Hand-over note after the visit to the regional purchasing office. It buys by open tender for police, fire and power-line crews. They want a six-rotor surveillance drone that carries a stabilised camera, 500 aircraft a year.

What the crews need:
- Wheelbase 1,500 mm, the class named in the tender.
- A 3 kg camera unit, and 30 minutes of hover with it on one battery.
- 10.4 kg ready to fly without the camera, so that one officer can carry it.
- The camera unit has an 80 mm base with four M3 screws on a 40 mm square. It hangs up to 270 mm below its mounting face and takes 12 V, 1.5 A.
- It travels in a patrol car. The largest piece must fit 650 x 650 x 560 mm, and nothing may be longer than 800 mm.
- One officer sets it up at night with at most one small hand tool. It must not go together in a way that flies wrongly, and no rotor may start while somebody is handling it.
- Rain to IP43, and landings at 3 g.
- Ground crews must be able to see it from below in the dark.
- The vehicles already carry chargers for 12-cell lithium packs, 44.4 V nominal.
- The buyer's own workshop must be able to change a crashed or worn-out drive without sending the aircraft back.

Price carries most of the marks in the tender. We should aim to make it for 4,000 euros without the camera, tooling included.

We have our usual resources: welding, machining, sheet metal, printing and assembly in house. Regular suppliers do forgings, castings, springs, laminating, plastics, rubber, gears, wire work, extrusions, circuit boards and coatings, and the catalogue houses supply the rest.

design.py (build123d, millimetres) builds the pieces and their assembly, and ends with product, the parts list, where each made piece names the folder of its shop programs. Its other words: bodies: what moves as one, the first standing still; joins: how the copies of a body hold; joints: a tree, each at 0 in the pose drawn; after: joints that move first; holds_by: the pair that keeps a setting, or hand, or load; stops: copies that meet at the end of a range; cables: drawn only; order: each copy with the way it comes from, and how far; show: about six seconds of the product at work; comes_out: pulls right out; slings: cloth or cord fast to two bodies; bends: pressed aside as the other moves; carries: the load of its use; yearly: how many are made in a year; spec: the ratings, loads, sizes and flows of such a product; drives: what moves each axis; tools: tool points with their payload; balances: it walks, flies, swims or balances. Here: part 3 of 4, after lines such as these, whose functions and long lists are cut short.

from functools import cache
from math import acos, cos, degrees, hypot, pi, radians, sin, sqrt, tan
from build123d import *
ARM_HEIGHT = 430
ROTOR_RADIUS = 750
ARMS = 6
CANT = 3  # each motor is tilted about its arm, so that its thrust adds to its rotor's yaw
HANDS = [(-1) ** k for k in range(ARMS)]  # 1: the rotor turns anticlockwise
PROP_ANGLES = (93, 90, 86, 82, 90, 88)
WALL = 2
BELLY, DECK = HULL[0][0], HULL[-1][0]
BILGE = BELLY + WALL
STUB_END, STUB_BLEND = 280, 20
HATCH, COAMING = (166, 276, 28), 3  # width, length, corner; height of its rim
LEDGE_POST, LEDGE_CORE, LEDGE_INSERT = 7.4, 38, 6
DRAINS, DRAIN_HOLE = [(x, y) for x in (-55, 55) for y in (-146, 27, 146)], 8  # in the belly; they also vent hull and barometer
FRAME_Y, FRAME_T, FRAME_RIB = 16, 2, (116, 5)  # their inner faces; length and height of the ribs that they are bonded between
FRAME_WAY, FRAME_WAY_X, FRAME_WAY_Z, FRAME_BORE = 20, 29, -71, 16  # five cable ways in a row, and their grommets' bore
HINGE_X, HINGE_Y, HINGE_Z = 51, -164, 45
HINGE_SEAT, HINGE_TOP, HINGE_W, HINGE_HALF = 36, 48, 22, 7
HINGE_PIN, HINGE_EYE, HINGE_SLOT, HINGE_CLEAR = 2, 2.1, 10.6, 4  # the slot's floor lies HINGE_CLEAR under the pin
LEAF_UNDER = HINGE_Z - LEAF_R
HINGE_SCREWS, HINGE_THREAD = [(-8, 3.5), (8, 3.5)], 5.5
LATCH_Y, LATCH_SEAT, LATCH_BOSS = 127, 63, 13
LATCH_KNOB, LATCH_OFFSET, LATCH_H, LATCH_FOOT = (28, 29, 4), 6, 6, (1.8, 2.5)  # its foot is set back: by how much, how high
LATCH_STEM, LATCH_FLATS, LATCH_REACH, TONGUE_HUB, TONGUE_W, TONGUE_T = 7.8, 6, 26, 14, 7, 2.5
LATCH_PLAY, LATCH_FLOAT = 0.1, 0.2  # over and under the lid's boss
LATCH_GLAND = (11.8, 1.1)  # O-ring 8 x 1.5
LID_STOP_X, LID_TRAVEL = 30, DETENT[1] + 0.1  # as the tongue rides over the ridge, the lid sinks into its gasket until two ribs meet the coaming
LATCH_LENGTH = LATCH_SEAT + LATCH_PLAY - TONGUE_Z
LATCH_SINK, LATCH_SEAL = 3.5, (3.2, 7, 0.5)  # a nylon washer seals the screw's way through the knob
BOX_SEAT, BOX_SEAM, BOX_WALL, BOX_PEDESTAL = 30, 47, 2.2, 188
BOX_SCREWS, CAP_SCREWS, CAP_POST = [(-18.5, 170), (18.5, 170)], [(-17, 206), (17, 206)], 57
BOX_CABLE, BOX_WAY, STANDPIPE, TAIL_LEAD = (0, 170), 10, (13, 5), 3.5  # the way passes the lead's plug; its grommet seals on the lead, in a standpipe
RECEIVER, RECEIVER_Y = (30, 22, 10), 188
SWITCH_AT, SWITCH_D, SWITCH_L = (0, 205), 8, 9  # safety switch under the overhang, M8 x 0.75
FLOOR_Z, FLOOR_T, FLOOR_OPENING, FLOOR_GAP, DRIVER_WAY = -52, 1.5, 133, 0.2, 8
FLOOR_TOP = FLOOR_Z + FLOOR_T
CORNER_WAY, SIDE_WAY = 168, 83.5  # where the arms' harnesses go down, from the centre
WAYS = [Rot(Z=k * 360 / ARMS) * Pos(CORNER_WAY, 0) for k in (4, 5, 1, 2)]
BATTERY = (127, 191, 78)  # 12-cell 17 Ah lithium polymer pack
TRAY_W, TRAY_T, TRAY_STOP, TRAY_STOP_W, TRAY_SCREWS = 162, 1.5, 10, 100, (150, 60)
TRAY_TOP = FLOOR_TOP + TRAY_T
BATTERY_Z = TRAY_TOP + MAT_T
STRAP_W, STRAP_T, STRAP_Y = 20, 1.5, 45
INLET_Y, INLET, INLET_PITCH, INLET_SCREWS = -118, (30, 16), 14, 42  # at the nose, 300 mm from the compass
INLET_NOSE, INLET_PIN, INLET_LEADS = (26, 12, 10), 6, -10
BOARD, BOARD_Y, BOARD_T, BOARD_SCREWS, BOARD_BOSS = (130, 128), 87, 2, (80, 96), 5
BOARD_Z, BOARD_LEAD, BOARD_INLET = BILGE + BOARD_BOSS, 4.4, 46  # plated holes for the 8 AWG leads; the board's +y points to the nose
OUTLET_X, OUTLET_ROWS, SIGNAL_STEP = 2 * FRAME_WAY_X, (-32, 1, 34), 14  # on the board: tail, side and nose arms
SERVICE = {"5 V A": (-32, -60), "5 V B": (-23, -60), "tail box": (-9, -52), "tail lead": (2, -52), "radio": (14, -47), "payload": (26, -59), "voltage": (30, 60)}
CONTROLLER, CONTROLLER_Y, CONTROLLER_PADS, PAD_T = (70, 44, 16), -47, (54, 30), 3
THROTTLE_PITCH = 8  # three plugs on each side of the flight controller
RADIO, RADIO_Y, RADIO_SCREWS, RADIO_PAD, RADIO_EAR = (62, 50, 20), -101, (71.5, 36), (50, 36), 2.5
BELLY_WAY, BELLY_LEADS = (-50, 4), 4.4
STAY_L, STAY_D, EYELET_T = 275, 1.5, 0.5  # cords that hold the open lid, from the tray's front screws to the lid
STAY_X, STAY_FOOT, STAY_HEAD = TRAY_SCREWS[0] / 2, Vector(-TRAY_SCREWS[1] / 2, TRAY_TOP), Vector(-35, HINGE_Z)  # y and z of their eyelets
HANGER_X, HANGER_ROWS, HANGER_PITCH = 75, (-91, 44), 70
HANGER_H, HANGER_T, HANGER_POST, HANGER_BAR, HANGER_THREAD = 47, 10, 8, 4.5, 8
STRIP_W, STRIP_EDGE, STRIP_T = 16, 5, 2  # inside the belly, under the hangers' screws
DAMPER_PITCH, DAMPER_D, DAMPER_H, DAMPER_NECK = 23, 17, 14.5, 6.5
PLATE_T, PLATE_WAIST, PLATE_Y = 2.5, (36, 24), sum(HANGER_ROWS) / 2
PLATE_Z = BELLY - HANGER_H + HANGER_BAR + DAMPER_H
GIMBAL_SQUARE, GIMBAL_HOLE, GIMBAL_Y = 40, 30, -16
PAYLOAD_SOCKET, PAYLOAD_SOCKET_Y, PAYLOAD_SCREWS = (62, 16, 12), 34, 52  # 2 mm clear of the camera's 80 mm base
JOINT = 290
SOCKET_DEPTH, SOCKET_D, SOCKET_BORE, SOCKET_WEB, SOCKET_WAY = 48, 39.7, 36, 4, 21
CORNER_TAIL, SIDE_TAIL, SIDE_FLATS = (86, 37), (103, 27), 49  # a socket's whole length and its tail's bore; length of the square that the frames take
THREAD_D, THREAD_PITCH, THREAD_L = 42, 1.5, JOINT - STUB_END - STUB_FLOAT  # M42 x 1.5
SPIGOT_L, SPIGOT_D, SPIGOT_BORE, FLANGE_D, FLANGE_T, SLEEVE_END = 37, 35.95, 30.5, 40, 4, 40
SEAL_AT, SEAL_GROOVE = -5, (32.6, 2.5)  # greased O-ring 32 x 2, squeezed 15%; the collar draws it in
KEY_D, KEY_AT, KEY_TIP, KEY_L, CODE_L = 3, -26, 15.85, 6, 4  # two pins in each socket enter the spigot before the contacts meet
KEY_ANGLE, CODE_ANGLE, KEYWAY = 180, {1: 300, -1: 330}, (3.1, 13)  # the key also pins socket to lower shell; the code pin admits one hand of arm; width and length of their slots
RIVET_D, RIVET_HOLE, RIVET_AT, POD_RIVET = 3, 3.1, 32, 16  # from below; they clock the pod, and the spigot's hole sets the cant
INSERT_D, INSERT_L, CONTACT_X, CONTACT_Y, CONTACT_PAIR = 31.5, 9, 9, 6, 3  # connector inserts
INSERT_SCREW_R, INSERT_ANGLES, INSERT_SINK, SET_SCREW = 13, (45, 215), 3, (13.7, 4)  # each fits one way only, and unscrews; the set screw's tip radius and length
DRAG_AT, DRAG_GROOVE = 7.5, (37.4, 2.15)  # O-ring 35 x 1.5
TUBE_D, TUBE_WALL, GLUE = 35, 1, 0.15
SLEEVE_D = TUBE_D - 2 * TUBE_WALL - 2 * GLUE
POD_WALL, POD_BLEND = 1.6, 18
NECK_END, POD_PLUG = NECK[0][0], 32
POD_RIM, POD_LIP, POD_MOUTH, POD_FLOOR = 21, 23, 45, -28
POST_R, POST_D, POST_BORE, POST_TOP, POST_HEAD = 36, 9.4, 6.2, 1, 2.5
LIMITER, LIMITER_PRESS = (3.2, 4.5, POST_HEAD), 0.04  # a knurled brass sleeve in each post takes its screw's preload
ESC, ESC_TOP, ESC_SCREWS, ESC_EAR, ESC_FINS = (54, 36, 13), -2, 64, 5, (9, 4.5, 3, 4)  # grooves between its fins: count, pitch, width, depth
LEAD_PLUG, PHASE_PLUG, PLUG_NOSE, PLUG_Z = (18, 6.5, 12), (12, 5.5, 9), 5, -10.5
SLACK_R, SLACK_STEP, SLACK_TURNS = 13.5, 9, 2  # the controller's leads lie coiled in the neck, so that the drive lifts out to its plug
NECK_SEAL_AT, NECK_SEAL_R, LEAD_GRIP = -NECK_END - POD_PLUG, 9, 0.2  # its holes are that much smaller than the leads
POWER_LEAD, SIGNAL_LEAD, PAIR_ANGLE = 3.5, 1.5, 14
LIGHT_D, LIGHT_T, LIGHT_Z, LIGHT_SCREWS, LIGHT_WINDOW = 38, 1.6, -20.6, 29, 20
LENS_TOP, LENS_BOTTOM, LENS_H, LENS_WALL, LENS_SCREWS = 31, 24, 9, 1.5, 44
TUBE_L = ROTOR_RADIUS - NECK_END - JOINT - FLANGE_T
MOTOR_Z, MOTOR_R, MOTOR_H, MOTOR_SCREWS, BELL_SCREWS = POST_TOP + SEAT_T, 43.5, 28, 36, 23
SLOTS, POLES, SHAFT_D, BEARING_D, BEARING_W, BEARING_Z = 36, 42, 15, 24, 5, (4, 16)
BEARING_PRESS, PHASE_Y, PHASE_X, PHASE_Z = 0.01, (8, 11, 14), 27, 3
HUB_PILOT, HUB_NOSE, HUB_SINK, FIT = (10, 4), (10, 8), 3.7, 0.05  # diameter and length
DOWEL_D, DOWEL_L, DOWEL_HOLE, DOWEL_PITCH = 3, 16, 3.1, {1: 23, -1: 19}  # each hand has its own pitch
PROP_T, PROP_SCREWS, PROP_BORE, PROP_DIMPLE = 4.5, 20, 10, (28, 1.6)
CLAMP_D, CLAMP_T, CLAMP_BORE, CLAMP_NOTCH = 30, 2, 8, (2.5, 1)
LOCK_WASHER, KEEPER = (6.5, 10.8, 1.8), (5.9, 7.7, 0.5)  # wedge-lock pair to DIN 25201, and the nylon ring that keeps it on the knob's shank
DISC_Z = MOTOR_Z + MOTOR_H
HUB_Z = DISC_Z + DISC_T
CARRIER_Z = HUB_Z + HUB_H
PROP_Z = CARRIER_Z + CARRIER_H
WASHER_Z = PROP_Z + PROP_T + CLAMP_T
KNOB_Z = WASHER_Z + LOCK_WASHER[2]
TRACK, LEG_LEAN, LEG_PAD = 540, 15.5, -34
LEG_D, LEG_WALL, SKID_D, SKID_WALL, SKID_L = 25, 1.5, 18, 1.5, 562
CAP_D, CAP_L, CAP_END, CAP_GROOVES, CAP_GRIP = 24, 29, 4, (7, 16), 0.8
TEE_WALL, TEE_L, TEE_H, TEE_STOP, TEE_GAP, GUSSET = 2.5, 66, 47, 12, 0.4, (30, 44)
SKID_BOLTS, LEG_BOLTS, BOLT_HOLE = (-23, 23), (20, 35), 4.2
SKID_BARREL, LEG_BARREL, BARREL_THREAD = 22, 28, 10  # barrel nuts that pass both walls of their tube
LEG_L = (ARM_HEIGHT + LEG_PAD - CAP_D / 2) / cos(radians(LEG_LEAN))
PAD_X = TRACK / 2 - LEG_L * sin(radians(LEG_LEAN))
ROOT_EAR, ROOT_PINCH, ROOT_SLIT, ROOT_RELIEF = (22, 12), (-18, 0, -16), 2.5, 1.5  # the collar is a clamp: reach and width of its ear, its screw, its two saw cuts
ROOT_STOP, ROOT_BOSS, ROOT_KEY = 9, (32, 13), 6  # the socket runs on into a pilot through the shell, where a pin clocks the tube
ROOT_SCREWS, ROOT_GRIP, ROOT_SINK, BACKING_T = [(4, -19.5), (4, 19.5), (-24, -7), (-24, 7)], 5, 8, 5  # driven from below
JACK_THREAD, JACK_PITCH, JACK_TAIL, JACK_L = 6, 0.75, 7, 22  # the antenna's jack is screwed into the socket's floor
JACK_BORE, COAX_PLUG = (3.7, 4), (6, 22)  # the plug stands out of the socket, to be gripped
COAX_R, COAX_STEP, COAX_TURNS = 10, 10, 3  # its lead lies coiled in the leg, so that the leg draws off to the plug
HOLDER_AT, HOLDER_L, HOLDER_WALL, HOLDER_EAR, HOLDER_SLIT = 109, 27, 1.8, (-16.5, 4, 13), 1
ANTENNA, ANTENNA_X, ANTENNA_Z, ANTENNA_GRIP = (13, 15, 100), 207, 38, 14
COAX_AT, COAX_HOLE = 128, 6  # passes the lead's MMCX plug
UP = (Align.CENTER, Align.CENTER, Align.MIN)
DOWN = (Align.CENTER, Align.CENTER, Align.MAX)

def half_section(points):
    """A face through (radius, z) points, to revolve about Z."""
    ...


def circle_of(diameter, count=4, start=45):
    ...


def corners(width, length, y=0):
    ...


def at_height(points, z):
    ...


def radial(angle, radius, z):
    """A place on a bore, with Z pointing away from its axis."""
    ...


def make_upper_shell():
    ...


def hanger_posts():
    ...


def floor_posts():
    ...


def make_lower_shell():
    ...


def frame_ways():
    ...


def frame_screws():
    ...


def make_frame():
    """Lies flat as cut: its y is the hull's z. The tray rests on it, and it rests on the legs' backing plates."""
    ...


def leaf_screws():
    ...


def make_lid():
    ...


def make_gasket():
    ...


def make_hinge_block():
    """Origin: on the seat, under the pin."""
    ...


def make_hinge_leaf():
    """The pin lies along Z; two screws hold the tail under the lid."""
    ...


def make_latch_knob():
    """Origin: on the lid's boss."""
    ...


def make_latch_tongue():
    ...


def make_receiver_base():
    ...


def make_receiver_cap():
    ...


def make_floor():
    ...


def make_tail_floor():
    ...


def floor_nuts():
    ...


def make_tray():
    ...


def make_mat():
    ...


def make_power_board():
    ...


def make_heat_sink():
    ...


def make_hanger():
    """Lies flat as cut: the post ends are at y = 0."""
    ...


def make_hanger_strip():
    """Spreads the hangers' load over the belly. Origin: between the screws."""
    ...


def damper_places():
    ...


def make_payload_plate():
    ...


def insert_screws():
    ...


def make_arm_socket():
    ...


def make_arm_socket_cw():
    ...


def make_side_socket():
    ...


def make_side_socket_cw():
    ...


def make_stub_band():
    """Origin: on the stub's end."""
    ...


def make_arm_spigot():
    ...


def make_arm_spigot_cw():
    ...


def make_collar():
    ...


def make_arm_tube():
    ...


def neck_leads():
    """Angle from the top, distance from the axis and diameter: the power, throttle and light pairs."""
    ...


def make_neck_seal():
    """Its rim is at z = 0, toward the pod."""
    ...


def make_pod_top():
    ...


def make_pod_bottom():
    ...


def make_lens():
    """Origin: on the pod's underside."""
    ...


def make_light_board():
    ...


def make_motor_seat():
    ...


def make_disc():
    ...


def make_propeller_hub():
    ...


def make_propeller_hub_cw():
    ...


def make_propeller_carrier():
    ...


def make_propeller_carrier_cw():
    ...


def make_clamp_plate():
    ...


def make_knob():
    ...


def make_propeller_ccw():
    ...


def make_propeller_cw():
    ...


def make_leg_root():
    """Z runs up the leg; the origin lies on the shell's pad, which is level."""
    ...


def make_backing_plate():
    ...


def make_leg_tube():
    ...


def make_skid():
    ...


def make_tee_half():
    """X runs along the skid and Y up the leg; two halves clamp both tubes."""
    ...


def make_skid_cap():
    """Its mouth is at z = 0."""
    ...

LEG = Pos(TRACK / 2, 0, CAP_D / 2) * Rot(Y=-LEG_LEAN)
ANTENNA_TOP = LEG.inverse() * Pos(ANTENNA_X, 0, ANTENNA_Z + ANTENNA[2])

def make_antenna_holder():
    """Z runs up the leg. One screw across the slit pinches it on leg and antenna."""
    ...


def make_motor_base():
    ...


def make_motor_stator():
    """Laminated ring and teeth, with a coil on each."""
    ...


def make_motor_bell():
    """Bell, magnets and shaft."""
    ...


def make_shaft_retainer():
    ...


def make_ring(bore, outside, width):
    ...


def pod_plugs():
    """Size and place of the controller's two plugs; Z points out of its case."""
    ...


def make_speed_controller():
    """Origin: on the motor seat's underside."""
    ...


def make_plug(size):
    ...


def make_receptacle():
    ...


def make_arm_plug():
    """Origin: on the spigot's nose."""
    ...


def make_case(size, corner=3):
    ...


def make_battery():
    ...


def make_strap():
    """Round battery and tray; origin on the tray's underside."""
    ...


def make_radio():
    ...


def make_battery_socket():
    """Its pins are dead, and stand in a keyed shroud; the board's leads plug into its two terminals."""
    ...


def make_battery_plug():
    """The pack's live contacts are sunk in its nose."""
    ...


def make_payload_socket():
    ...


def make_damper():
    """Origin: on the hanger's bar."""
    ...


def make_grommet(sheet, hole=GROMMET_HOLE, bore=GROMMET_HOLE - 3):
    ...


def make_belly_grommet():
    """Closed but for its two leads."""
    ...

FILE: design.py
def make_drain():
    """A wick leads the water out through slots under its cap. Origin: on the belly's outside."""
    r = DRAIN_HOLE / 2 + 0.3
    with BuildPart() as part:
        revolve(half_section([(0, -3), (r + 1, -3), (r + 2, 0), (r, 0), (r, WALL), (r + 1.5, WALL), (r + 0.5, WALL + 1.2), (r - 2, WALL + 1.2), (r - 2, -2), (0, -2)]))
        with Locations((0, 0, -2)):
            Box(2 * DRAIN_HOLE, 3, 0.8, align=UP, mode=Mode.SUBTRACT)
        with Locations((0, 0, WALL)):
            Box(2, 2 * DRAIN_HOLE, WALL, align=UP, mode=Mode.SUBTRACT)
    return part.part


def make_receiver_grommet():
    """Origin: on the standpipe."""
    r, length = BOX_WAY / 2 + 0.3, STANDPIPE[1] + BOX_WALL + WALL
    with BuildPart() as part:
        revolve(half_section([(0, -length), (r - 0.8, -length), (r, 1 - length), (r, 0), (r + 1, 0), (r + 1, 1), (0, 1)]))
        Hole((TAIL_LEAD - LEAD_GRIP) / 2)
    return part.part


def make_antenna_jack():
    """Origin: on its hexagon's seat; the barrel points down the leg."""
    with BuildPart() as part:
        with BuildSketch():
            RegularPolygon(8 / 2, 6, major_radius=False)
        extrude(amount=-3)
        Cylinder(JACK_THREAD / 2, JACK_TAIL, align=UP)
        Cylinder(5 / 2, JACK_L, align=DOWN)
        with Locations((0, 0, -JACK_L)):
            Cylinder(JACK_BORE[0] / 2, JACK_BORE[1], align=UP, mode=Mode.SUBTRACT)
    return part.part


def make_antenna_plug():
    with BuildPart() as part:
        Cylinder(COAX_PLUG[0] / 2, COAX_PLUG[1], align=DOWN)
        Cylinder(JACK_BORE[0] / 2 + 0.01, JACK_BORE[1] - 0.5, align=UP)
    return part.part


def make_stay():
    """As it lies under the shut lid. Origin: on the tray, under its screw."""
    (reach, height, _), lift, sleeve = STAY_HEAD - STAY_FOOT, 2.6, 8
    radius = height / 2 - lift
    bend = (reach + pi * radius - STAY_L) / 2
    with BuildPart() as part:
        with BuildLine(Plane.YZ):
            Line((-sleeve, lift), (bend, lift))
            ThreePointArc((bend, lift), (bend - radius, height / 2), (bend, height - lift))
            Line((bend, height - lift), (reach - sleeve, height - lift))
        with BuildSketch(Plane.XZ.offset(sleeve)):
            with Locations((0, lift)):
                Circle(STAY_D / 2)
        sweep()
        with Locations(Pos(), Pos(0, reach, height) * Rot(Y=180)):
            Cylinder(3.5, EYELET_T, align=UP)
            Cylinder(1.6, EYELET_T, align=UP, mode=Mode.SUBTRACT)
            with Locations((0, -3.1)):
                Box(3, sleeve, lift + 1, align=(Align.CENTER, Align.MAX, Align.MIN))
    return part.part


def make_switch():
    """Origin: on the panel's face; the button points down."""
    with BuildPart() as part:
        Cylinder(SWITCH_D / 2 + 1.5, 1.5, align=DOWN)
        Cylinder(SWITCH_D / 2 - 1, 3, align=DOWN)
        Cylinder(SWITCH_D / 2, SWITCH_L, align=UP)
        with Locations([(x, 0, SWITCH_L) for x in (-1.5, 1.5)]):
            Box(0.5, 1.8, 4, align=UP)
    return part.part


def make_switch_nut():
    with BuildPart() as part:
        with BuildSketch():
            RegularPolygon(10 / 2, 6, major_radius=False)
            Circle(SWITCH_D / 2, mode=Mode.SUBTRACT)
        extrude(amount=2)
    return part.part


def make_screw(d, length, head, height, key=0, domed=False):
    """Origin: under the head. Without a key size it is a thread-forming pan head."""
    r, tip = d / 2, 0.12 * d if key else 0.4 * d
    crown_points = [(head / 2, 0.15 * height), (0.42 * head, 0.55 * height), (0.22 * head, height)] if domed else [(head / 2, 0.6 * height if not key else 0.9 * height), (0.35 * head if not key else 0.45 * head, height)]
    with BuildPart() as part:
        revolve(half_section([(0, -length), (r - tip, -length), (r, tip * (1 if key else 2) - length), (r, 0), (head / 2, 0), *crown_points, (0, height)]))
        with BuildSketch(Plane.XY.offset(height)):
            if key:
                RegularPolygon(key / 2, 6, major_radius=False)
            else:
                Rectangle(0.5 * head, 0.12 * head)
                Rectangle(0.12 * head, 0.5 * head)
        extrude(amount=-0.55 * height, mode=Mode.SUBTRACT)
    return part.part


def cap_screw(d, length):
    return make_screw(d, length, *{2.5: (4.5, 2.5, 2), 3: (5.5, 3, 2.5)}[d])


def button_screw(d, length):
    return make_screw(d, length, *{3: (5.7, 1.65, 2), 4: (7.6, 2.2, 2.5)}[d], domed=True)


def tapping_screw(d, length):
    return make_screw(d, length, *{2.2: (4.2, 1.8), 2.9: (5.5, 2.4)}[d])


def make_barrel_nut(length):
    with BuildPart() as part:
        add(make_screw(4, length, 6, 1.5, 2, domed=True))
        with Locations((0, 0, -length)):
            Cylinder(3 / 2, BARREL_THREAD, align=UP, mode=Mode.SUBTRACT)
    return part.part


def make_lock_nut():
    with BuildPart() as part:
        with BuildSketch():
            RegularPolygon(5.5 / 2, 6, major_radius=False)
        extrude(amount=2.4)
        Cylinder(2.6, 4, align=UP)
        Hole(3 / 2)
    return part.part


def make_clinch_nut():
    with BuildPart() as part:
        Cylinder(3.15, 1.5, align=UP)
        Cylinder(2.1, 0.9, align=DOWN)
        Hole(3 / 2)
    return part.part


def make_insert(length):
    with BuildPart() as part:
        Cylinder(2, length, align=DOWN)
        Hole(3 / 2)
    return part.part


def make_set_screw(d, length):
    """Origin: on its socket's end."""
    with BuildPart() as part:
        Cylinder(d / 2, length, align=DOWN)
        chamfer(edges().group_by(Axis.Z)[0], 0.12 * d)
        with BuildSketch():
            RegularPolygon(d / 4, 6, major_radius=False)
        extrude(amount=-0.52 * d, mode=Mode.SUBTRACT)
    return part.part


def make_rivet(bore):
    """As set through the arm tube into a sleeve of that bore. Origin: under the head."""
    r, bulb = RIVET_D / 2, 0.7 * RIVET_D
    grip = TUBE_D / 2 - sqrt(bore ** 2 / 4 - bulb ** 2)
    with BuildPart() as part:
        revolve(half_section([(0, -grip - 2), (r, -grip - 2), (bulb, -grip - 1), (bulb, -grip), (r, -grip), (r, 0), (RIVET_D, 0), (r, 0.9), (0, 0.9)]))
    return part.part


def make_pin(d, length):
    with BuildPart() as part:
        Cylinder(d / 2, length, align=UP)
        chamfer(edges().filter_by(GeomType.CIRCLE), d / 10)
    return part.part


def make_o_ring(bore, cord):
    with BuildPart() as part:
        Torus((bore + cord) / 2, cord / 2)
    return part.part


def make_soft_pad():
    with BuildPart() as part:
        Cone(4.2, 5, PAD_T, align=DOWN)
    return part.part


# ======== Places

FLIP = Rot(X=180)
BODY = Pos(Z=ARM_HEIGHT)
ARM = [BODY * Rot(Z=360 / ARMS * k) for k in range(ARMS)]
MOUTH = [arm * Plane((JOINT, 0, 0), (0, 0, 1), (1, 0, 0)).location for arm in ARM]
TUBE = [mouth * Rot(Z=CANT * hand) for mouth, hand in zip(MOUTH, HANDS)]
POD = [arm * Rot(X=CANT * hand) * Pos(X=ROTOR_RADIUS) for arm, hand in zip(ARM, HANDS)]
HEAD = [place * Rot(Z=angle) for place, angle in zip(POD, PROP_ANGLES)]
SIDES = [Rot(), Rot(Z=180)]
LEGS = [side * LEG for side in SIDES]
PADS = [side * BODY * Pos(PAD_X, 0, LEG_PAD) for side in SIDES]
HINGES = [BODY * Pos(s * HINGE_X, HINGE_Y, HINGE_SEAT) for s in (-1, 1)]
LATCH = BODY * Pos(0, LATCH_Y, LATCH_SEAT + LATCH_PLAY)
PLATE = BODY * Pos(0, PLATE_Y, PLATE_Z)
FRAMES = [BODY * Pos(Y=y) * Plane.XZ.location for y in (-FRAME_Y, FRAME_Y + FRAME_T)]
POWER = BODY * Pos(0, BOARD_Y, BOARD_Z) * Rot(Z=180)
NECK_SEALS = [place * Plane((NECK_SEAL_AT, 0, 0), (0, 0, 1), (1, 0, 0)).location for place in POD]
JACKS = [leg * Pos(Z=LEG_L + ROOT_STOP) for leg in LEGS]
SKID_CROSS, LEG_CROSS = [(y, 0) for y in SKID_BOLTS], [(0, z) for z in LEG_BOLTS]


def each(places, part, spots=((0, 0, 0),), turn=Rot()):
    """A copy at every spot of every place."""
    return [place * Pos(*spot) * turn * part for place in places for spot in spots]


if __name__ == "__main__":
    small_screw, short_screw, long_screw, mount_screw = tapping_screw(2.2, 6.5), button_screw(3, 6), button_screw(3, 8), button_screw(4, 8)
    head_screw, key_pin, clinch_nut = cap_screw(3, 12), make_pin(KEY_D, KEY_L), make_clinch_nut()
    skid_bolts, leg_bolts = ([leg * Pos(0, y, z) * Rot(Y=90) for leg in LEGS for y, z in places] for places in (SKID_CROSS, LEG_CROSS))
    bearings = [(0, 0, MOTOR_Z + z) for z in BEARING_Z]
    assembly = Compound(children=[
        BODY * make_lower_shell(),  # Lower shell-1
        BODY * make_upper_shell(),  # Upper shell-1
        BODY * make_lid(),  # Lid-1
        BODY * Pos(Z=DECK) * make_gasket(),  # Lid gasket-1
        *each(HINGES, make_hinge_block()),  # Hinge block
        *each(HINGES, cap_screw(2.5, 6), at_height(HINGE_SCREWS, -WALL), FLIP),  # Hinge screw
        *each(HINGES, make_pin(HINGE_PIN, 20), [(-10, 0, HINGE_Z - HINGE_SEAT)], Rot(Y=90)),  # Hinge pin
        *each(HINGES, make_hinge_leaf(), [(0, 0, HINGE_Z - HINGE_SEAT)], Plane.YZ.location),  # Hinge leaf
        *each([BODY], small_screw, at_height(leaf_screws(), LEAF_UNDER), FLIP),  # Leaf screw
        *each([BODY], make_stay(), [(s * STAY_X, STAY_FOOT.X, STAY_FOOT.Y) for s in (-1, 1)]),  # Lid stay
        *each([BODY], small_screw, [(s * STAY_X, STAY_HEAD.X, STAY_HEAD.Y - EYELET_T) for s in (-1, 1)], FLIP),  # Stay screw
        LATCH * make_latch_knob(),  # Latch knob-1
        LATCH * Pos(Z=-LATCH_LENGTH - TONGUE_T) * make_latch_tongue(),  # Latch tongue-1
        LATCH * Pos(Z=-(LATCH_GLAND[1] + LATCH_PLAY) / 2) * make_o_ring(8, 1.5),  # Latch O-ring-1
        LATCH * Pos(Z=LATCH_H - LATCH_SINK) * make_ring(*LATCH_SEAL),  # Latch seal-1
        LATCH * Pos(Z=LATCH_H - LATCH_SINK + LATCH_SEAL[2]) * cap_screw(3, 40),  # Latch screw-1
        LATCH * Pos(Z=-LATCH_LENGTH - TONGUE_T - 0.8) * make_ring(3.2, 9, 0.8),  # Latch washer-1
        LATCH * Pos(Z=-LATCH_LENGTH - TONGUE_T - 0.8) * FLIP * make_lock_nut(),  # Latch nut-1
        BODY * make_receiver_base(),  # Receiver base-1
        BODY * make_receiver_cap(),  # Receiver cap-1
        BODY * Pos(*BOX_CABLE, BOX_SEAT + BOX_WALL + STANDPIPE[1]) * make_receiver_grommet(),  # Receiver grommet-1
        BODY * Pos(0, RECEIVER_Y, BOX_SEAT + BOX_WALL) * make_case(RECEIVER),  # Satellite receiver-1
        BODY * Pos(*SWITCH_AT, BOX_SEAT) * make_switch(),  # Safety switch-1
        BODY * Pos(*SWITCH_AT, BOX_SEAT + BOX_WALL) * make_switch_nut(),  # Switch nut-1
        *each([BODY], small_screw, at_height(BOX_SCREWS, BOX_SEAT - WALL) + at_height(CAP_SCREWS, CAP_POST - WALL), FLIP),  # Receiver screw
        *each(FRAMES, make_frame()),  # Frame
        *each(FRAMES, make_grommet(FRAME_T, FRAME_WAY, FRAME_BORE), at_height(frame_ways(), 0)),  # Frame grommet
        *each([BODY * side for side in SIDES], mount_screw, [(x, -FRAME_Y - FRAME_T, z) for x, z in frame_screws()], Rot(X=90)),  # Frame screw
        BODY * Pos(Z=FLOOR_Z) * make_floor(),  # Floor-1
        BODY * Pos(Z=FLOOR_Z) * make_tail_floor(),  # Tail floor-1
        *each([BODY], make_insert(LEDGE_INSERT), at_height(floor_posts(), FLOOR_Z)),  # Post insert
        *each([BODY], short_screw, at_height(floor_posts(), FLOOR_TOP)),  # Post screw
        *each([BODY], clinch_nut, at_height(floor_nuts(), FLOOR_Z), FLIP),  # Clinch nut
        *each([BODY * place for place in WAYS], make_grommet(FLOOR_T), [(0, 0, FLOOR_Z)]),  # Floor grommet
        BODY * Pos(*BELLY_WAY, BELLY) * make_belly_grommet(),  # Belly grommet-1
        *each([BODY], make_drain(), at_height(DRAINS, BELLY)),  # Drain plug
        BODY * Pos(Z=FLOOR_TOP) * make_tray(),  # Battery tray-1
        *each([BODY], short_screw, [(x, y, TRAY_TOP + EYELET_T * (y < 0)) for x, y in corners(*TRAY_SCREWS)] + at_height(floor_nuts()[4:], FLOOR_TOP + 2)),  # Floor screw
        BODY * Pos(Z=TRAY_TOP) * make_mat(),  # Battery mat-1
        BODY * Pos(Z=BATTERY_Z) * make_battery(),  # Battery-1
        *each([BODY], make_strap(), [(0, s * STRAP_Y, FLOOR_TOP) for s in (-1, 1)]),  # Battery strap
        BODY * Pos(0, INLET_Y, FLOOR_TOP) * make_battery_socket(),  # Battery socket-1
        BODY * Pos(0, INLET_Y, FLOOR_TOP + INLET_NOSE[2]) * make_battery_plug(),  # Battery plug-1
        POWER * make_power_board(),  # Power board-1
        *each([BODY], make_insert(4), at_height(corners(*BOARD_SCREWS, BOARD_Y), BOARD_Z)),  # Board insert
        *each([BODY], short_screw, at_height(corners(*BOARD_SCREWS, BOARD_Y), BOARD_Z + BOARD_T)),  # Board screw
        BODY * Pos(0, CONTROLLER_Y, BILGE + PAD_T) * make_case(CONTROLLER),  # Flight controller-1
        *each([BODY], make_soft_pad(), at_height(corners(*CONTROLLER_PADS, CONTROLLER_Y), BILGE + PAD_T)),  # Soft pad
        BODY * Pos(0, RADIO_Y, BILGE) * make_radio(),  # Radio-1
        BODY * Pos(0, RADIO_Y, BELLY) * make_heat_sink(),  # Heat sink-1
        *each([BODY], long_screw, at_height(corners(*RADIO_SCREWS, RADIO_Y), BILGE + RADIO_EAR)),  # Radio screw
        *each([BODY], make_hanger(), [(s * HANGER_X - HANGER_T / 2, y, BELLY) for s in (-1, 1) for y in HANGER_ROWS], Plane.YZ.location),  # Hanger
        *each([BODY * Pos(Y=PLATE_Y) * side for side in SIDES], make_hanger_strip(), [(HANGER_X, 0, BILGE)]),  # Hanger strip
        *each([BODY], button_screw(3, 10), at_height(hanger_posts(), BILGE + STRIP_T)),  # Hanger screw
        *each([PLATE], make_damper(), at_height(damper_places(), -DAMPER_H)),  # Damper
        PLATE * make_payload_plate(),  # Payload plate-1
        *each([PLATE], clinch_nut, at_height(corners(GIMBAL_SQUARE, GIMBAL_SQUARE, GIMBAL_Y), PLATE_T)),  # Gimbal nut
        PLATE * Pos(Y=PAYLOAD_SOCKET_Y) * make_payload_socket(),  # Payload socket-1
        *each([PLATE], long_screw, [(s * PAYLOAD_SCREWS / 2, PAYLOAD_SOCKET_Y, PLATE_T) for s in (-1, 1)]),  # Payload socket screw
        *each(LEGS, make_leg_root(), [(0, 0, LEG_L)]),  # Leg root
        *each(PADS, make_backing_plate(), [(0, 0, WALL)]),  # Backing plate
        *each(PADS, button_screw(4, 12), at_height(ROOT_SCREWS, -ROOT_GRIP), FLIP),  # Root screw
        *each([leg * radial(90, ROOT_BOSS[0] / 2 - 0.5 - KEY_L, LEG_L + ROOT_KEY) for leg in LEGS], key_pin),  # Root pin
        *each(LEGS, head_screw, [(ROOT_PINCH[0], -ROOT_EAR[1] / 2, LEG_L + ROOT_PINCH[2])], Rot(X=90)),  # Root clamp screw
        *each(JACKS, make_antenna_jack()),  # Antenna jack
        *each(JACKS, make_antenna_plug(), [(0, 0, -JACK_L)]),  # Antenna plug
        *each(LEGS, make_leg_tube()),  # Leg tube
        *each(LEGS, make_skid(), turn=Rot(X=90)),  # Skid
        *each([leg * side for leg in LEGS for side in SIDES], make_tee_half(), turn=Plane.YZ.location),  # Tee half
        *each([leg * side for leg in LEGS for side in SIDES], make_skid_cap(), [(0, CAP_L - CAP_END - SKID_L / 2, 0)], Rot(X=90)),  # Skid cap
        *each(skid_bolts, make_barrel_nut(SKID_BARREL), [(0, 0, SKID_D / 2 + TEE_WALL)]),  # Skid barrel nut
        *each(skid_bolts, long_screw, [(0, 0, -SKID_D / 2 - TEE_WALL)], FLIP),  # Skid screw
        *each(leg_bolts, make_barrel_nut(LEG_BARREL), [(0, 0, LEG_D / 2 + TEE_WALL)]),  # Leg barrel nut
        *each(leg_bolts, long_screw, [(0, 0, -LEG_D / 2 - TEE_WALL)], FLIP),  # Leg screw
        *each(LEGS, make_antenna_holder()),  # Antenna holder
        *each(LEGS, make_ring(2.2, COAX_HOLE, 8), [(2 - LEG_D / 2, 0, COAX_AT)], Rot(Y=-90)),  # Lead grommet
        *each([leg * ANTENNA_TOP for leg in LEGS], make_case(ANTENNA, 2), turn=FLIP),  # Antenna
        *each(LEGS, tapping_screw(2.9, 13), [(HOLDER_EAR[0], -HOLDER_EAR[2] / 2, HOLDER_AT + HOLDER_EAR[1])], Rot(X=90)),  # Pinch screw
        MOUTH[0] * make_side_socket(),  # Side socket-1
        MOUTH[3] * make_side_socket_cw(),  # Side socket CW-1
        *each(MOUTH[2::2], make_arm_socket()),  # Arm socket
        *each(MOUTH[1::4], make_arm_socket_cw()),  # Arm socket CW
        *each([mouth * radial(KEY_ANGLE, KEY_TIP, KEY_AT) for mouth in MOUTH], key_pin),  # Key pin
        *each([mouth * radial(CODE_ANGLE[hand], KEY_TIP, KEY_AT) for mouth, hand in zip(MOUTH, HANDS)], make_pin(KEY_D, CODE_L)),  # Code pin
        *each(MOUTH, make_stub_band(), [(0, 0, STUB_END - JOINT)]),  # Stub band
        *each(MOUTH, make_receptacle(), [(0, 0, -SOCKET_DEPTH)]),  # Arm receptacle
        *each(MOUTH, cap_screw(2.5, 10), at_height(insert_screws(), INSERT_L - INSERT_SINK - SOCKET_DEPTH)),  # Receptacle screw
        *each(MOUTH[0::2], make_arm_spigot()),  # Arm spigot
        *each(MOUTH[1::2], make_arm_spigot_cw()),  # Arm spigot CW
        *each(MOUTH, make_arm_plug(), [(0, 0, -SPIGOT_L)]),  # Arm plug
        *each([mouth * radial(0, sum(SET_SCREW), INSERT_L / 2 - SPIGOT_L) for mouth in MOUTH], make_set_screw(3, SET_SCREW[1])),  # Plug screw
        *each(MOUTH, make_o_ring(32, 2), [(0, 0, SEAL_AT)]),  # Spigot O-ring
        *each(MOUTH, make_collar()),  # Collar
        *each(MOUTH, make_o_ring(35, 1.5), [(0, 0, DRAG_AT)]),  # Collar O-ring
        *each(TUBE, make_arm_tube(), [(0, 0, FLANGE_T)]),  # Arm tube
        *each([tube * radial(KEY_ANGLE, TUBE_D / 2, RIVET_AT) for tube in TUBE], make_rivet(SPIGOT_BORE)),  # Spigot rivet
        *each(POD, make_rivet(SLEEVE_D - 2 * POD_WALL), [(-NECK_END - POD_RIVET, 0, -TUBE_D / 2)], FLIP),  # Pod rivet
        *each(NECK_SEALS, make_neck_seal()),  # Neck seal
        *each(POD, make_pod_bottom()),  # Pod bottom
        *each(POD, make_pod_top()),  # Pod top
        *each(POD, make_ring(*LIMITER), at_height(circle_of(2 * POST_R), POST_TOP - POST_HEAD)),  # Post sleeve
        *each(POD, make_light_board(), [(0, 0, LIGHT_Z + LIGHT_T)], FLIP),  # Light board
        *each(POD, small_screw, [(0, s * LIGHT_SCREWS / 2, LIGHT_Z + LIGHT_T) for s in (-1, 1)]),  # Light screw
        *each(POD, make_lens(), [(0, 0, POD_FLOOR)]),  # Lens
        *each(POD, small_screw, [(0, s * LENS_SCREWS / 2, POD_FLOOR - LENS_WALL) for s in (-1, 1)], FLIP),  # Lens screw
        *each(POD, make_motor_seat(), [(0, 0, POST_TOP)]),  # Motor seat
        *each(POD, short_screw, at_height(circle_of(2 * POST_R), POST_TOP - POST_HEAD), FLIP),  # Seat screw
        *each(POD, make_speed_controller(), [(0, 0, POST_TOP)]),  # Speed controller
        *each(POD, long_screw, at_height(circle_of(ESC_SCREWS, 2, 0), POST_TOP - ESC_EAR), FLIP),  # Controller screw
        *each([place * pod_plugs()[0][1] for place in POD], make_plug(LEAD_PLUG)),  # Lead plug
        *each([place * pod_plugs()[1][1] for place in POD], make_plug(PHASE_PLUG)),  # Phase plug
        *each(POD, make_motor_base(), [(0, 0, MOTOR_Z)]),  # Motor base
        *each(POD, make_motor_stator(), [(0, 0, MOTOR_Z)]),  # Motor stator
        *each(POD, mount_screw, at_height(circle_of(MOTOR_SCREWS, 4, 0), POST_TOP), FLIP),  # Motor screw
        *each(POD, make_ring(18, BEARING_D, BEARING_W), bearings),  # Bearing outer ring
        *each(POD, make_ring(SHAFT_D, 17.9, BEARING_W), bearings),  # Bearing inner ring
        *each(HEAD, make_motor_bell(), [(0, 0, MOTOR_Z)]),  # Motor bell
        *each(HEAD, make_shaft_retainer(), bearings[:1]),  # Shaft retainer
        *each(HEAD, make_disc(), [(0, 0, DISC_Z)]),  # Rain disc
        *each(HEAD[0::2], make_propeller_hub(), [(0, 0, HUB_Z)]),  # Propeller hub
        *each(HEAD[1::2], make_propeller_hub_cw(), [(0, 0, HUB_Z)]),  # Propeller hub CW
        *each(HEAD, cap_screw(3, 10), at_height(circle_of(BELL_SCREWS), CARRIER_Z - HUB_SINK)),  # Hub screw
        *each([head * Pos(x, y) for head, hand in zip(HEAD, HANDS) for x, y in circle_of(DOWEL_PITCH[hand], 2, 0)], make_pin(DOWEL_D, DOWEL_L), [(0, 0, HUB_Z)]),  # Drive pin
        *each(HEAD[0::2], make_propeller_carrier(), [(0, 0, CARRIER_Z)]),  # Propeller carrier
        *each(HEAD[1::2], make_propeller_carrier_cw(), [(0, 0, CARRIER_Z)]),  # Propeller carrier CW
        *each(HEAD[0::2], make_propeller_ccw(), [(0, 0, PROP_Z)]),  # Propeller CCW
        *each(HEAD[1::2], make_propeller_cw(), [(0, 0, PROP_Z)]),  # Propeller CW

        *each(HEAD, make_clamp_plate(), [(0, 0, PROP_Z + PROP_T)]),  # Clamp plate
        *each(HEAD, head_screw, at_height(circle_of(PROP_SCREWS), WASHER_Z)),  # Propeller screw
        *each(HEAD, make_knob(), [(0, 0, KNOB_Z)]),  # Propeller knob
        *each(HEAD, make_ring(*LOCK_WASHER), [(0, 0, WASHER_Z)]),  # Lock washer
        *each(HEAD, make_ring(*KEEPER), [(0, 0, WASHER_Z - CLAMP_T / 2)]),  # Washer keeper
    ])


# ======== The product

def spot(place, x=0, y=0, z=0):
    return [round(v, 3) for v in (place * Pos(x, y, z)).position]


def way(place, x=0, y=0, z=1):
    return [round(v, 5) for v in (place * Pos(x, y, z)).position - place.position]


def named(piece, count, k=0):
    """The copies of a piece that belong to arm or leg k, which has count of them."""
    return [f"{piece}-{k * count + i + 1}" for i in range(count)]


def put(copies, direction=None, travel=30, **words):
    step = {"put": [copies] if isinstance(copies, str) else copies, **words}
    return {**step, "from": direction, "travel": travel} if direction else step


def group(name, steps, direction, travel):
    return [{"group": name, "steps": steps}, put("@" + name, direction, travel)]


def cable(d, colour, points):
    """A lead through corners, each rounded to a little over three diameters."""
    points = [Vector(*p) for p in points]
    through = [(points[0], points[1] - points[0])]
    for a, b, c in zip(points, points[1:], points[2:]):
        before, after = (b - a).normalized(), (c - b).normalized()
        angle = radians(before.get_angle(after))
        reach = max(3.15 * d * tan(angle / 2), 4)
        through += [(b - before * reach, before), (b + after * reach, after)]
    through.append((points[-1], points[-1] - points[-2]))
    return {"d": d, "finish": colour + " rubber", "through": [["frame", [round(v, 2) for v in p], [round(v, 4) for v in t.normalized()]] for p, t in through]}


def inside(*points):
    return [spot(BODY, *p) for p in points]


BOARD_TOP, CONTROLLER_TOP, RADIO_TOP = BOARD_Z + BOARD_T, BILGE + PAD_T + CONTROLLER[2], BILGE + RADIO[2]
ZUP, ZDOWN = [0, 0, 1], [0, 0, -1]


def coil(place, radius, step, turns, angle=0):
    """Corners of a slack coil along a place's Z, one for each quarter turn."""
    return [spot(place * Rot(Z=angle + 90 * i), radius, 0, i * step) for i in range(1, 4 * turns + 1)]


def harness(k):
    """Power and light from the board, and the throttle from the flight controller, through frames and floor to the receptacle."""
    row = (1, 0, 0, 1, 2, 2)[k]
    side, outlet, level = 1 if k in (0, 1, 5) else -1, BOARD_Y - OUTLET_ROWS[row], FRAME_WAY_Z + (3.6, 3.6, -3.6)[row]
    plug = (CONTROLLER_Y + THROTTLE_PITCH * (1 - row), CONTROLLER_TOP - CONTROLLER[2] / 2)
    throttle = ([(6, *plug), (5.5, -FRAME_Y - 8, FRAME_WAY_Z - 2.3), (5.5, FRAME_Y + 14, FRAME_WAY_Z - 2.3), (5.5, outlet - 20, level + 3)],  # its x counts from the outlets
                [(11, *plug), (11, plug[0] + 6, level + 3), (0, -FRAME_Y - 10, level + 3)],
                [(8, *plug), (8, plug[0] - 20, level + 4)])[row]
    leads = []
    for d, colour, step, contact in ((POWER_LEAD, "red", 2.5, (0, CONTACT_Y)), (POWER_LEAD, "black", -2.5, (0, -CONTACT_Y)), (2.5, "yellow", -SIGNAL_STEP, (-CONTACT_X, 0)), (2.5, "white", None, (CONTACT_X, 0))):
        high, left = contact[0] / 3, -contact[1] / 2.5  # its place in the bundle
        lane, z = side * OUTLET_X + left * (1 if row else -1), level + high
        x, y, _ = spot(ARM[k], (SIDE_WAY if row == 1 else CORNER_WAY) - high, left)
        if step:
            start = [(lane, outlet + step, BOARD_TOP), (lane, outlet + step, z)]
        else:
            start = [(side * CONTROLLER[0] / 2, *plug)] + [(side * (OUTLET_X + out), *rest) for out, *rest in throttle]
        leads.append(cable(d, colour, inside(*start, (lane, (y, y, y + 17)[row], z), (x, y, z), (x, y, contact[0] - 3))
                           + [spot(MOUTH[k], *contact, -CORNER_TAIL[0] - 20 * (row == 1)), spot(MOUTH[k], *contact, -SOCKET_DEPTH - SOCKET_WEB - 1)]))
    return leads


def arm_cables(k):
    """From the arm's plug through the neck seal to controller and light board, and on to the motor."""
    plug, end, seal = INSERT_L + 4 - SPIGOT_L, -ESC[0] / 2 - LEAD_PLUG[2], NECK_SEALS[k]
    ends = [(0, CONTACT_Y), (0, -CONTACT_Y)] + [(x, s * CONTACT_PAIR / 2) for x in (CONTACT_X, -CONTACT_X) for s in (1, -1)]
    leads = []
    for (angle, radius, d), contact, lane, colour in zip(neck_leads(), ends, (CONTACT_Y, -CONTACT_Y) + 2 * (CONTACT_PAIR, -CONTACT_PAIR), ("red", "black", "white", "black", "yellow", "black")):
        points = [spot(MOUTH[k], *contact, plug), spot(TUBE[k], *contact, SLEEVE_END), *[spot(seal * Rot(Z=angle), radius, 0, z) for z in (-40, 4)]]
        if radius == NECK_SEAL_R:
            points += coil(seal * Pos(Z=4), SLACK_R, SLACK_STEP, SLACK_TURNS, angle) + [spot(POD[k], x, -lane, PLUG_Z) for x in (end - 5, end)]
        else:
            points[-1:] = [spot(POD[k], -70, -contact[1], 0), *[spot(POD[k], x, -lane / 4, LIGHT_Z - 1.5) for x in (-54, 3 - LIGHT_D / 2)]]
        leads.append(cable(d, colour, points))
    for y in PHASE_Y:
        start, high = ESC[0] / 2 + PHASE_PLUG[2], MOTOR_Z + PHASE_Z
        leads.append(cable(2.5, "blue", [spot(POD[k], *p) for p in ((start, y, PLUG_Z), (start + 8.5, y, PLUG_Z), (start + 8.5, y, high), (PHASE_X, y, high))]))
    return leads


def body_cables():
    nose, tail, front, rear = CONTROLLER_Y - 14, CONTROLLER_Y + 6, -FRAME_Y - 8, FRAME_Y + 8
    plugs = {name: (-x, BOARD_Y - y) for name, (x, y) in SERVICE.items()}

    def forward(name, x, z, *rest):
        """From its plug on the board through a way in the rear frame."""
        return inside((*plugs[name], BOARD_TOP), (*plugs[name], z), *[(x, rear + 10, z)] * (plugs[name][0] != x), *rest)

    leads = []
    for colour, s in (("red", 1), ("black", -1)):
        x, lane, z = s * INLET_PITCH / 2, s * 3.4, FRAME_WAY_Z + 3
        leads.append(cable(6.5, colour, inside((x, -BATTERY[1] / 2, 12), (x, INLET_Y, 12), (x, INLET_Y, FLOOR_TOP + INLET_NOSE[2] + 20))))
        leads.append(cable(6.5, colour, inside((x, INLET_Y + INLET[1], FLOOR_TOP + INLET_LEADS), (x, CONTROLLER_Y - 25, FLOOR_TOP + INLET_LEADS), (lane, front - 6, z),
                                               (lane, BOARD_Y - BOARD_INLET, z), (x, BOARD_Y - BOARD_INLET, BOARD_TOP))))
    high = FRAME_WAY_Z + 4
    for name, d, colour, x in (("5 V A", 3, "red", FRAME_WAY_X + 3.5), ("5 V B", 3, "red", FRAME_WAY_X), ("tail lead", TAIL_LEAD, "grey", FRAME_WAY_X - 3.5)):
        leads.append(cable(d, colour, forward(name, x, high + 1, (x, tail, high + 1), (x, tail, CONTROLLER_TOP))))
    x = plugs["voltage"][0]
    leads.append(cable(2, "white", forward("voltage", x, high + 2, (x, tail, high + 2), (x, tail, CONTROLLER_TOP))))
    x = 4 - FRAME_WAY_X
    leads.append(cable(2.5, "red", forward("radio", x, high, (x, RADIO_Y + 14, high), (x, RADIO_Y + 14, RADIO_TOP))))
    leads.append(cable(2.5, "grey", inside((16, nose, CONTROLLER_TOP), (16, nose, high), (16, RADIO_Y + 14, high), (16, RADIO_Y + 14, RADIO_TOP))))
    leads.append(cable(2, "white", inside((-INLET[0] / 2, INLET_Y, -57), (-33, INLET_Y, -57), (-33, nose, -57), (-33, nose, CONTROLLER_TOP))))  # current sensor
    (x, y), low, lane, z = BELLY_WAY, PLATE_Z - PAYLOAD_SOCKET[2] / 2, 1 - FRAME_WAY_X, FRAME_WAY_Z - 2
    ends = [[(x, y + s * BELLY_LEADS / 2, z), (x, y + s * BELLY_LEADS / 2, low), (-PAYLOAD_SOCKET[0] / 2, y + 2 + s * BELLY_LEADS / 2, low)] for s in (1, -1)]
    leads.append(cable(3, "black", forward("payload", lane, z, (lane, ends[0][0][1], z), *ends[0])))
    leads.append(cable(3, "black", inside((-RADIO[0] / 2, RADIO_Y + 9, -82), (-44, RADIO_Y + 9, -82), (-44, nose, z), (lane, front - 6, z), (lane, ends[1][0][1], z), *ends[1])))  # video
    top, back = BOX_SEAT + BOX_WALL + RECEIVER[2], BOX_CABLE[1] + 23
    leads.append(cable(TAIL_LEAD, "grey", inside((0, back, top), (0, back, top + 11.5), (*BOX_CABLE, top + 11.5), (*BOX_CABLE, 5), (*plugs["tail box"], FLOOR_TOP + 10), (*plugs["tail box"], BOARD_TOP))))
    for colour, x in (("white", -1.5), ("black", 1.5)):
        leads.append(cable(1.2, colour, inside((x, SWITCH_AT[1], BOX_SEAT + SWITCH_L + 4), (x, SWITCH_AT[1], top + 6), (4 * x, back, top + 6), (4 * x, back, top))))
    for s, leg, jack in zip((1, -1), LEGS, JACKS):
        lane, z, rise, y = s * OUTLET_X, FRAME_WAY_Z + 2.7, s * (SIDE_WAY + 6.5), -9
        leads.append(cable(2, "black", inside((s * RADIO[0] / 2, RADIO_Y, -86), (s * 48, RADIO_Y, -86), (s * 48, nose, z), (lane, front - 10, z), (lane, y, z), (rise, y, z), (rise, y, -14))
                           + [spot(jack, z=JACK_TAIL + 6.5), spot(jack, z=JACK_TAIL)]))
        start = jack * FLIP * Pos(Z=JACK_L + COAX_PLUG[1])
        leads.append(cable(2, "black", [spot(start), spot(start, z=COAX_STEP), *coil(start * Pos(Z=COAX_STEP), COAX_R, COAX_STEP, COAX_TURNS),
                                        spot(leg, 0, 0, COAX_AT + 40), spot(leg, 0, 0, COAX_AT), spot(leg, -25, 0, COAX_AT)]))
    return leads


def one(piece, k):
    return f"{piece}-{k + 1}"


def handed(piece, k):
    """Arm k's copy of a piece that is made in two hands."""
    return f"{piece}{' CW' * (k % 2)}-{k // 2 + 1}"


SOCKETS = ["Side socket-1", "Arm socket CW-1", "Arm socket-1", "Side socket CW-1", "Arm socket-2", "Arm socket CW-2"]


def blades(k):
    return f"Propeller {'CW' if k % 2 else 'CCW'}-{k // 2 + 1}"


def arm_steps(k):
    out, back, up, down = way(MOUTH[k]), way(MOUTH[k], z=-1), way(POD[k]), way(POD[k], z=-1)
    bearings = list(zip(named("Bearing outer ring", 2, k), named("Bearing inner ring", 2, k)))
    # The shaft is pressed into the upper bearing against an anvil that stands in the empty lower seat; the lower bearing follows, pressed on both rings at once
    # The motor is bought assembled; its first five steps are its maker's
    drive = [put([one(p, k) for p in ("Motor base", "Motor stator")]), put(list(bearings[1]), up, 15), put(one("Motor bell", k), up),
             put(list(bearings[0]), down, 15), put(one("Shaft retainer", k), down, 15), put(one("Motor seat", k), down, 10),
             put(named("Motor screw", 4, k), down, 15), put(one("Speed controller", k), down, 10), put(named("Controller screw", 2, k), down, 15),
             put(one("Phase plug", k), out, 10), put(one("Lead plug", k), back, 10)]
    steps = [put(handed("Arm spigot", k)), put(one("Spigot O-ring", k), in_place="opened"), put(one("Arm plug", k), back, 20), put(one("Plug screw", k), ZUP, 10),
             put(one("Arm tube", k), out, 45),
             *group(f"collar {k + 1}", [put(one("Collar", k)), put(one("Collar O-ring", k), in_place="opened")], out, TUBE_L + 30), put(one("Spigot rivet", k), down, 10), put(one("Neck seal", k), out, POD_PLUG + 15),
             *group(f"pod {k + 1}", [put(one("Pod bottom", k)), put(named("Post sleeve", 4, k), up, 10), put(one("Pod top", k), up, 10)], out, POD_PLUG + 10), put(one("Pod rivet", k), down, 10),
             put(one("Light board", k), up, 50), put(named("Light screw", 2, k), up, 55), put(one("Lens", k), down, 10), put(named("Lens screw", 2, k), down, 20),
             *group(f"drive {k + 1}", drive, up, 50), put(named("Seat screw", 4, k), down, 40), put(one("Rain disc", k), up, 10),
             *group(f"hub {k + 1}", [put(handed("Propeller hub", k)), put(named("Drive pin", 2, k), up, 15)], up, 10), put(named("Hub screw", 4, k), up, 25)]
    return [put(one("Stub band", k), out, 20), *group(f"arm {k + 1}", steps, out, 55)]


def propeller_steps(k):
    up, down = way(POD[k]), way(POD[k], z=-1)
    propeller = [put(handed("Propeller carrier", k)), put(blades(k), up, 30), put(one("Clamp plate", k), up, 10), put(named("Propeller screw", 4, k), up, 20)]
    knob = [put(one("Propeller knob", k)), put(one("Lock washer", k), down, 25), put(one("Washer keeper", k), down, 25)]
    return [*group(f"propeller {k + 1}", propeller, up, 35), *group(f"knob {k + 1}", knob, up, 30)]


def socket_steps(k):
    """The receptacle goes in with its harness, whose plugs pass the socket's way."""
    return [put(SOCKETS[k]), put(one("Key pin", k), ZDOWN, 10), put(one("Code pin", k), way(MOUTH[k] * radial(CODE_ANGLE[HANDS[k]], 0, 0)), 10),
            put(one("Arm receptacle", k), way(MOUTH[k]), 60), put(named("Receptacle screw", 2, k), way(MOUTH[k]), 60)]


def root_steps(k):
    """The jack goes in with its lead to the radio."""
    root = [put(one("Leg root", k)), put(one("Root pin", k), way(LEGS[k], 0, 1, 0), 10), put(one("Antenna jack", k), way(LEGS[k], z=-1), 45)]
    return [*group(f"root {k + 1}", root, ZDOWN, 25), put(named("Root screw", 4, k), ZDOWN, 20)]


def leg_steps(k):
    out, inward, up, down = way(LEGS[k], 1, 0, 0), way(LEGS[k], -1, 0, 0), way(LEGS[k]), way(LEGS[k], z=-1)
    ahead, behind = way(LEGS[k], 0, -1, 0), way(LEGS[k], 0, 1, 0)
    nuts, screws = (named(f"Skid {piece}", 2, k) + named(f"Leg {piece}", 2, k) for piece in ("barrel nut", "screw"))
    halves, caps = named("Tee half", 2, k), named("Skid cap", 2, k)
    steps = [put(halves[1]), put([one("Skid", k), one("Leg tube", k)], out), put(halves[0], out), put(nuts, out), put(screws, inward),
             put(caps[0], ahead), put(caps[1], behind), put(one("Antenna holder", k), up, 300), put(one("Lead grommet", k), path=[way(LEGS[k], -13.5, 0, 0), [0, 0, -20]]),
             put(one("Antenna", k), ZDOWN, 16), put(one("Pinch screw", k), ahead, 20)]
    return [put(one("Antenna plug", k), down, 15), *group(f"leg {k + 1}", steps, down, 50), put(one("Root clamp screw", k), ahead, 20)]


LID_PARTS = ["Lid-1", "Latch O-ring-1", *named("Hinge leaf", 2), *named("Leaf screw", 4), *named("Stay screw", 2)]
LID_DIP = -round(degrees(LID_TRAVEL / (HATCH[1] / 2 + WALL - HINGE_Y)), 2)
LATCH_PARTS = [f"Latch {p}-1" for p in ("knob", "tongue", "seal", "screw", "washer", "nut")]
OPENED = {c: [0, -320, 150] for c in LID_PARTS + LATCH_PARTS + named("Lid stay", 2)}  # the lid is swung open


def body_steps():
    # Rubber dampers and grommets are squeezed through their holes, and O-rings stretched on
    mount = [put("Payload plate-1"), put(named("Gimbal nut", 4), ZUP, 10), put("Payload socket-1", ZDOWN, 10), put(named("Payload socket screw", 2), ZUP, 15), put(named("Hanger", 4), ZDOWN, 50), put(named("Damper", 8), in_place="threaded")]
    nuts = named("Clinch nut", 6)
    nose = [put("Floor-1"), put(nuts[0:4:2] + nuts[4:], ZDOWN, 10)]
    tail = [put("Tail floor-1"), put(nuts[1:4:2], ZDOWN, 10)]
    frames = [put("Frame-1"), put(named("Frame grommet", 5), in_place="threaded"), *group("socket 1", socket_steps(0), [0, 1, 0], 10), *group("socket 4", socket_steps(3), [0, 1, 0], 10),
              put(named("Frame screw", 8), [0, -1, 0], 15), put("Frame-2", [0, 1, 0], 10), put(named("Frame grommet", 5, 1), in_place="threaded"), put(named("Frame screw", 8, 1), [0, 1, 0], 15)]
    lid = [put("Lid-1"), put(named("Hinge leaf", 2), ZDOWN, 25), put(named("Leaf screw", 4), ZDOWN, 25), put(named("Lid stay", 2), ZDOWN, 25), put(named("Stay screw", 2), ZDOWN, 25), put("Latch O-ring-1", ZUP, 10),
           put("Latch knob-1", ZUP), put("Latch seal-1", ZUP, 10), put("Latch screw-1", ZUP, 50)]
    top = [put("Upper shell-1"), put(named("Hinge block", 2), ZUP, 20), put(named("Hinge screw", 4), ZDOWN, 45), put("Receiver base-1", ZUP), put(named("Receiver screw", 2), ZDOWN, 40),
           put("Safety switch-1", ZDOWN, 20), put("Switch nut-1", ZUP), put("Satellite receiver-1", ZUP), put("Receiver grommet-1", ZUP), put("Receiver cap-1", ZUP, 10),
           put(named("Receiver screw", 2, 1), ZDOWN, 40), put("Lid gasket-1", ZUP, 35), *group("lid", lid, ZUP, 120), put("Hinge pin-1", [-1, 0, 0]), put("Hinge pin-2", [1, 0, 0]),
           put("Latch tongue-1", ZDOWN, 45), put("Latch washer-1", ZDOWN, 45), put("Latch nut-1", ZDOWN, 45)]
    steps = [put("Lower shell-1"), put(named("Board insert", 4) + named("Post insert", 8), ZUP, 10), put(["Belly grommet-1"] + named("Drain plug", len(DRAINS)), in_place="threaded"),
             put("Radio-1", ZUP, 110), put("Heat sink-1", ZDOWN, 10), put(named("Radio screw", 4), ZUP, 110),
             *group("payload mount", mount, ZDOWN, 40), put(named("Hanger strip", 2), ZUP, 110), put(named("Hanger screw", 8), ZUP, 110), put(named("Backing plate", 2), ZUP, 40), *root_steps(0), *root_steps(1),
             *group("frames", frames, ZUP, 110), put("Power board-1", ZUP, 100), put(named("Board screw", 4), ZUP, 100), put(named("Soft pad", 4), ZUP, 100), put("Flight controller-1", ZUP, 100)]
    for k in (1, 2, 4, 5):
        steps += group(f"socket {k + 1}", socket_steps(k), ZUP, 30)
    # Harnesses and coaxial leads are laid and plugged in now, in the open shell; the tail box's lead is plugged in through the hatch, before the tray
    return steps + [*group("nose floor", nose, ZUP, 80), *group("tail floor", tail, ZUP, 80), put(named("Post screw", 8), ZUP, 65), put(named("Floor grommet", len(WAYS)), in_place="threaded"),
                    put("Battery socket-1", ZUP, 75), put(named("Floor screw", 6)[4:], ZUP, 60), *group("top", top, ZUP, 90),
                    *[put(copies, ZUP, 130, aside=OPENED) for copies in ("Battery tray-1", named("Floor screw", 4), "Battery mat-1")]]


def battery_steps():
    """Nothing is live before these."""
    return [put("Battery-1", ZUP, 130, aside=OPENED), put(named("Battery strap", 2), in_place="tied"), put("Battery plug-1", ZUP, 130, aside=OPENED)]


def joins():
    # Screws in metal are set in thread-locking compound, and the radio lies on heat paste
    found = [["Upper shell-1", "Lower shell-1", "glue"], ["Receiver grommet-1", "Receiver base-1", "press"]] + [[c, "Lower shell-1", "press"] for c in named("Drain plug", len(DRAINS))]
    found += [[c, "Lower shell-1", "glue"] for c in named("Frame", 2) + named("Backing plate", 2)]  # toughened epoxy on primed nylon, as is the shells' lap
    found += [[pin, block, "press"] for pin, block in zip(named("Hinge pin", 2), named("Hinge block", 2))]
    bedded = {"Upper shell-1": [*named("Hinge block", 2), "Receiver base-1"], "Lower shell-1": [*named("Leg root", 2), *named("Hanger", 4), "Heat sink-1"], "Receiver base-1": ["Receiver cap-1"]}
    found += [[c, seat, "glue"] for seat, copies in bedded.items() for c in copies]  # screws hold these; they lie in silicone sealant
    found += [["Lid gasket-1", "Upper shell-1", "glue"], ["Satellite receiver-1", "Receiver base-1", "glue"], ["Battery mat-1", "Battery tray-1", "glue"]]  # adhesive tape
    found += [[c, other, "glue"] for c in named("Soft pad", 4) for other in ("Lower shell-1", "Flight controller-1")]  # adhesive on both faces
    found += [["Battery plug-1", "Battery socket-1", "press"]] + [[one("Antenna plug", k), one("Antenna jack", k), "press"] for k in range(2)]  # sprung contacts, pulled by hand
    found += [[c, "Lower shell-1", "press"] for c in named("Board insert", 4) + named("Post insert", 8)]  # knurled and melted in
    found += [[c, "Tail floor-1" if y > 0 else "Floor-1", "press"] for c, (_, y) in zip(named("Clinch nut", 6), floor_nuts())] + [[c, "Payload plate-1", "press"] for c in named("Gimbal nut", 4)]
    found += [[c, other, "tie"] for c in named("Battery strap", 2) for other in ("Battery-1", "Battery tray-1")]  # closed by hook and loop
    for k in range(2):
        found += [[c, one("Skid", k), "press"] for c in named("Skid cap", 2, k)] + [[one("Lead grommet", k), one("Leg tube", k), "press"]]
        found += [[one("Antenna holder", k), one(other, k), "clamp"] for other in ("Leg tube", "Antenna")]
        found += [[one("Leg root", k), one("Leg tube", k), "clamp"], [one("Root pin", k), one("Leg root", k), "press"]]
    for k in range(ARMS):
        found += [[c, shell, "glue"] for c in (SOCKETS[k], one("Stub band", k)) for shell in ("Lower shell-1", "Upper shell-1")]
        found += [[one(pin, k), SOCKETS[k], "press"] for pin in ("Key pin", "Code pin")] + [[one(plug, k), one("Speed controller", k), "press"] for plug in ("Lead plug", "Phase plug")]
        found += [[c, one("Arm tube", k), "glue"] for c in (handed("Arm spigot", k), one("Pod top", k), one("Pod bottom", k))] + [[one("Pod top", k), one("Pod bottom", k), "glue"]]
        found += [[one("Neck seal", k), one("Arm tube", k), "press"], [one("Washer keeper", k), one("Propeller knob", k), "press"]]
        found += [[c, seat, "press"] for piece, count, seat in (("Drive pin", 2, handed("Propeller hub", k)), ("Bearing outer ring", 2, one("Motor base", k)),
                                                                ("Bearing inner ring", 2, one("Motor bell", k)), ("Post sleeve", 4, one("Pod bottom", k))) for c in named(piece, count, k)]
    return found


def turning(k):
    """Two pins drive the propeller; the washers' wedges lock the knob in either sense of rotation."""
    return ([one(p, k) for p in ("Motor bell", "Shaft retainer", "Rain disc", "Clamp plate", "Propeller knob", "Lock washer", "Washer keeper")] + [handed("Propeller hub", k), handed("Propeller carrier", k), blades(k)]
            + named("Bearing inner ring", 2, k) + named("Drive pin", 2, k) + named("Hub screw", 4, k) + named("Propeller screw", 4, k))


def thread(d, pitch, start, end, male=False):
    return {"male": male, "d": d, "pitch": pitch, "from": list(start), "to": list(end)}


def made(name, material, finish, **words):
    return {name: {"folder": name.lower().replace(" ", "_"), "material": material, "finish": finish, **words}}


def both(name, *args, **words):
    return {**made(name, *args, **words), **made(name + " CW", *args, **words)}


def bought(name, what, finish=None, grams=None, material=None, **words):
    return {name: {"bought": what, **{key: value for key, value in (("finish", finish), ("grams", grams), ("material", material)) if value}, **words}}


NYLON, ALLOY, SHEET, CARBON = "PA6-GF30", "aluminium 6061-T6", "aluminium 5052-H32", "carbon fibre"
GLOSS, MATT, ANODISED = "#0c0c0f paint", "#1d1d20 plastic", "#18181b anodised"
MOTOR = "brushless outrunner motor 8108, 36 slots 42 poles, 100 rpm/V, 44.4 V 20 A, balanced to G2.5"
SPIN = lambda degrees_: {f"rotor {k + 1}": degrees_ * hand for k, hand in enumerate(HANDS)}
SOCKET_THREAD = thread(THREAD_D, THREAD_PITCH, (0, 0, -THREAD_L), (0, 0, 0), True)

product = {
    "name": "Six-rotor industrial surveillance drone, 1500 mm wheelbase",
    "yearly": 500,
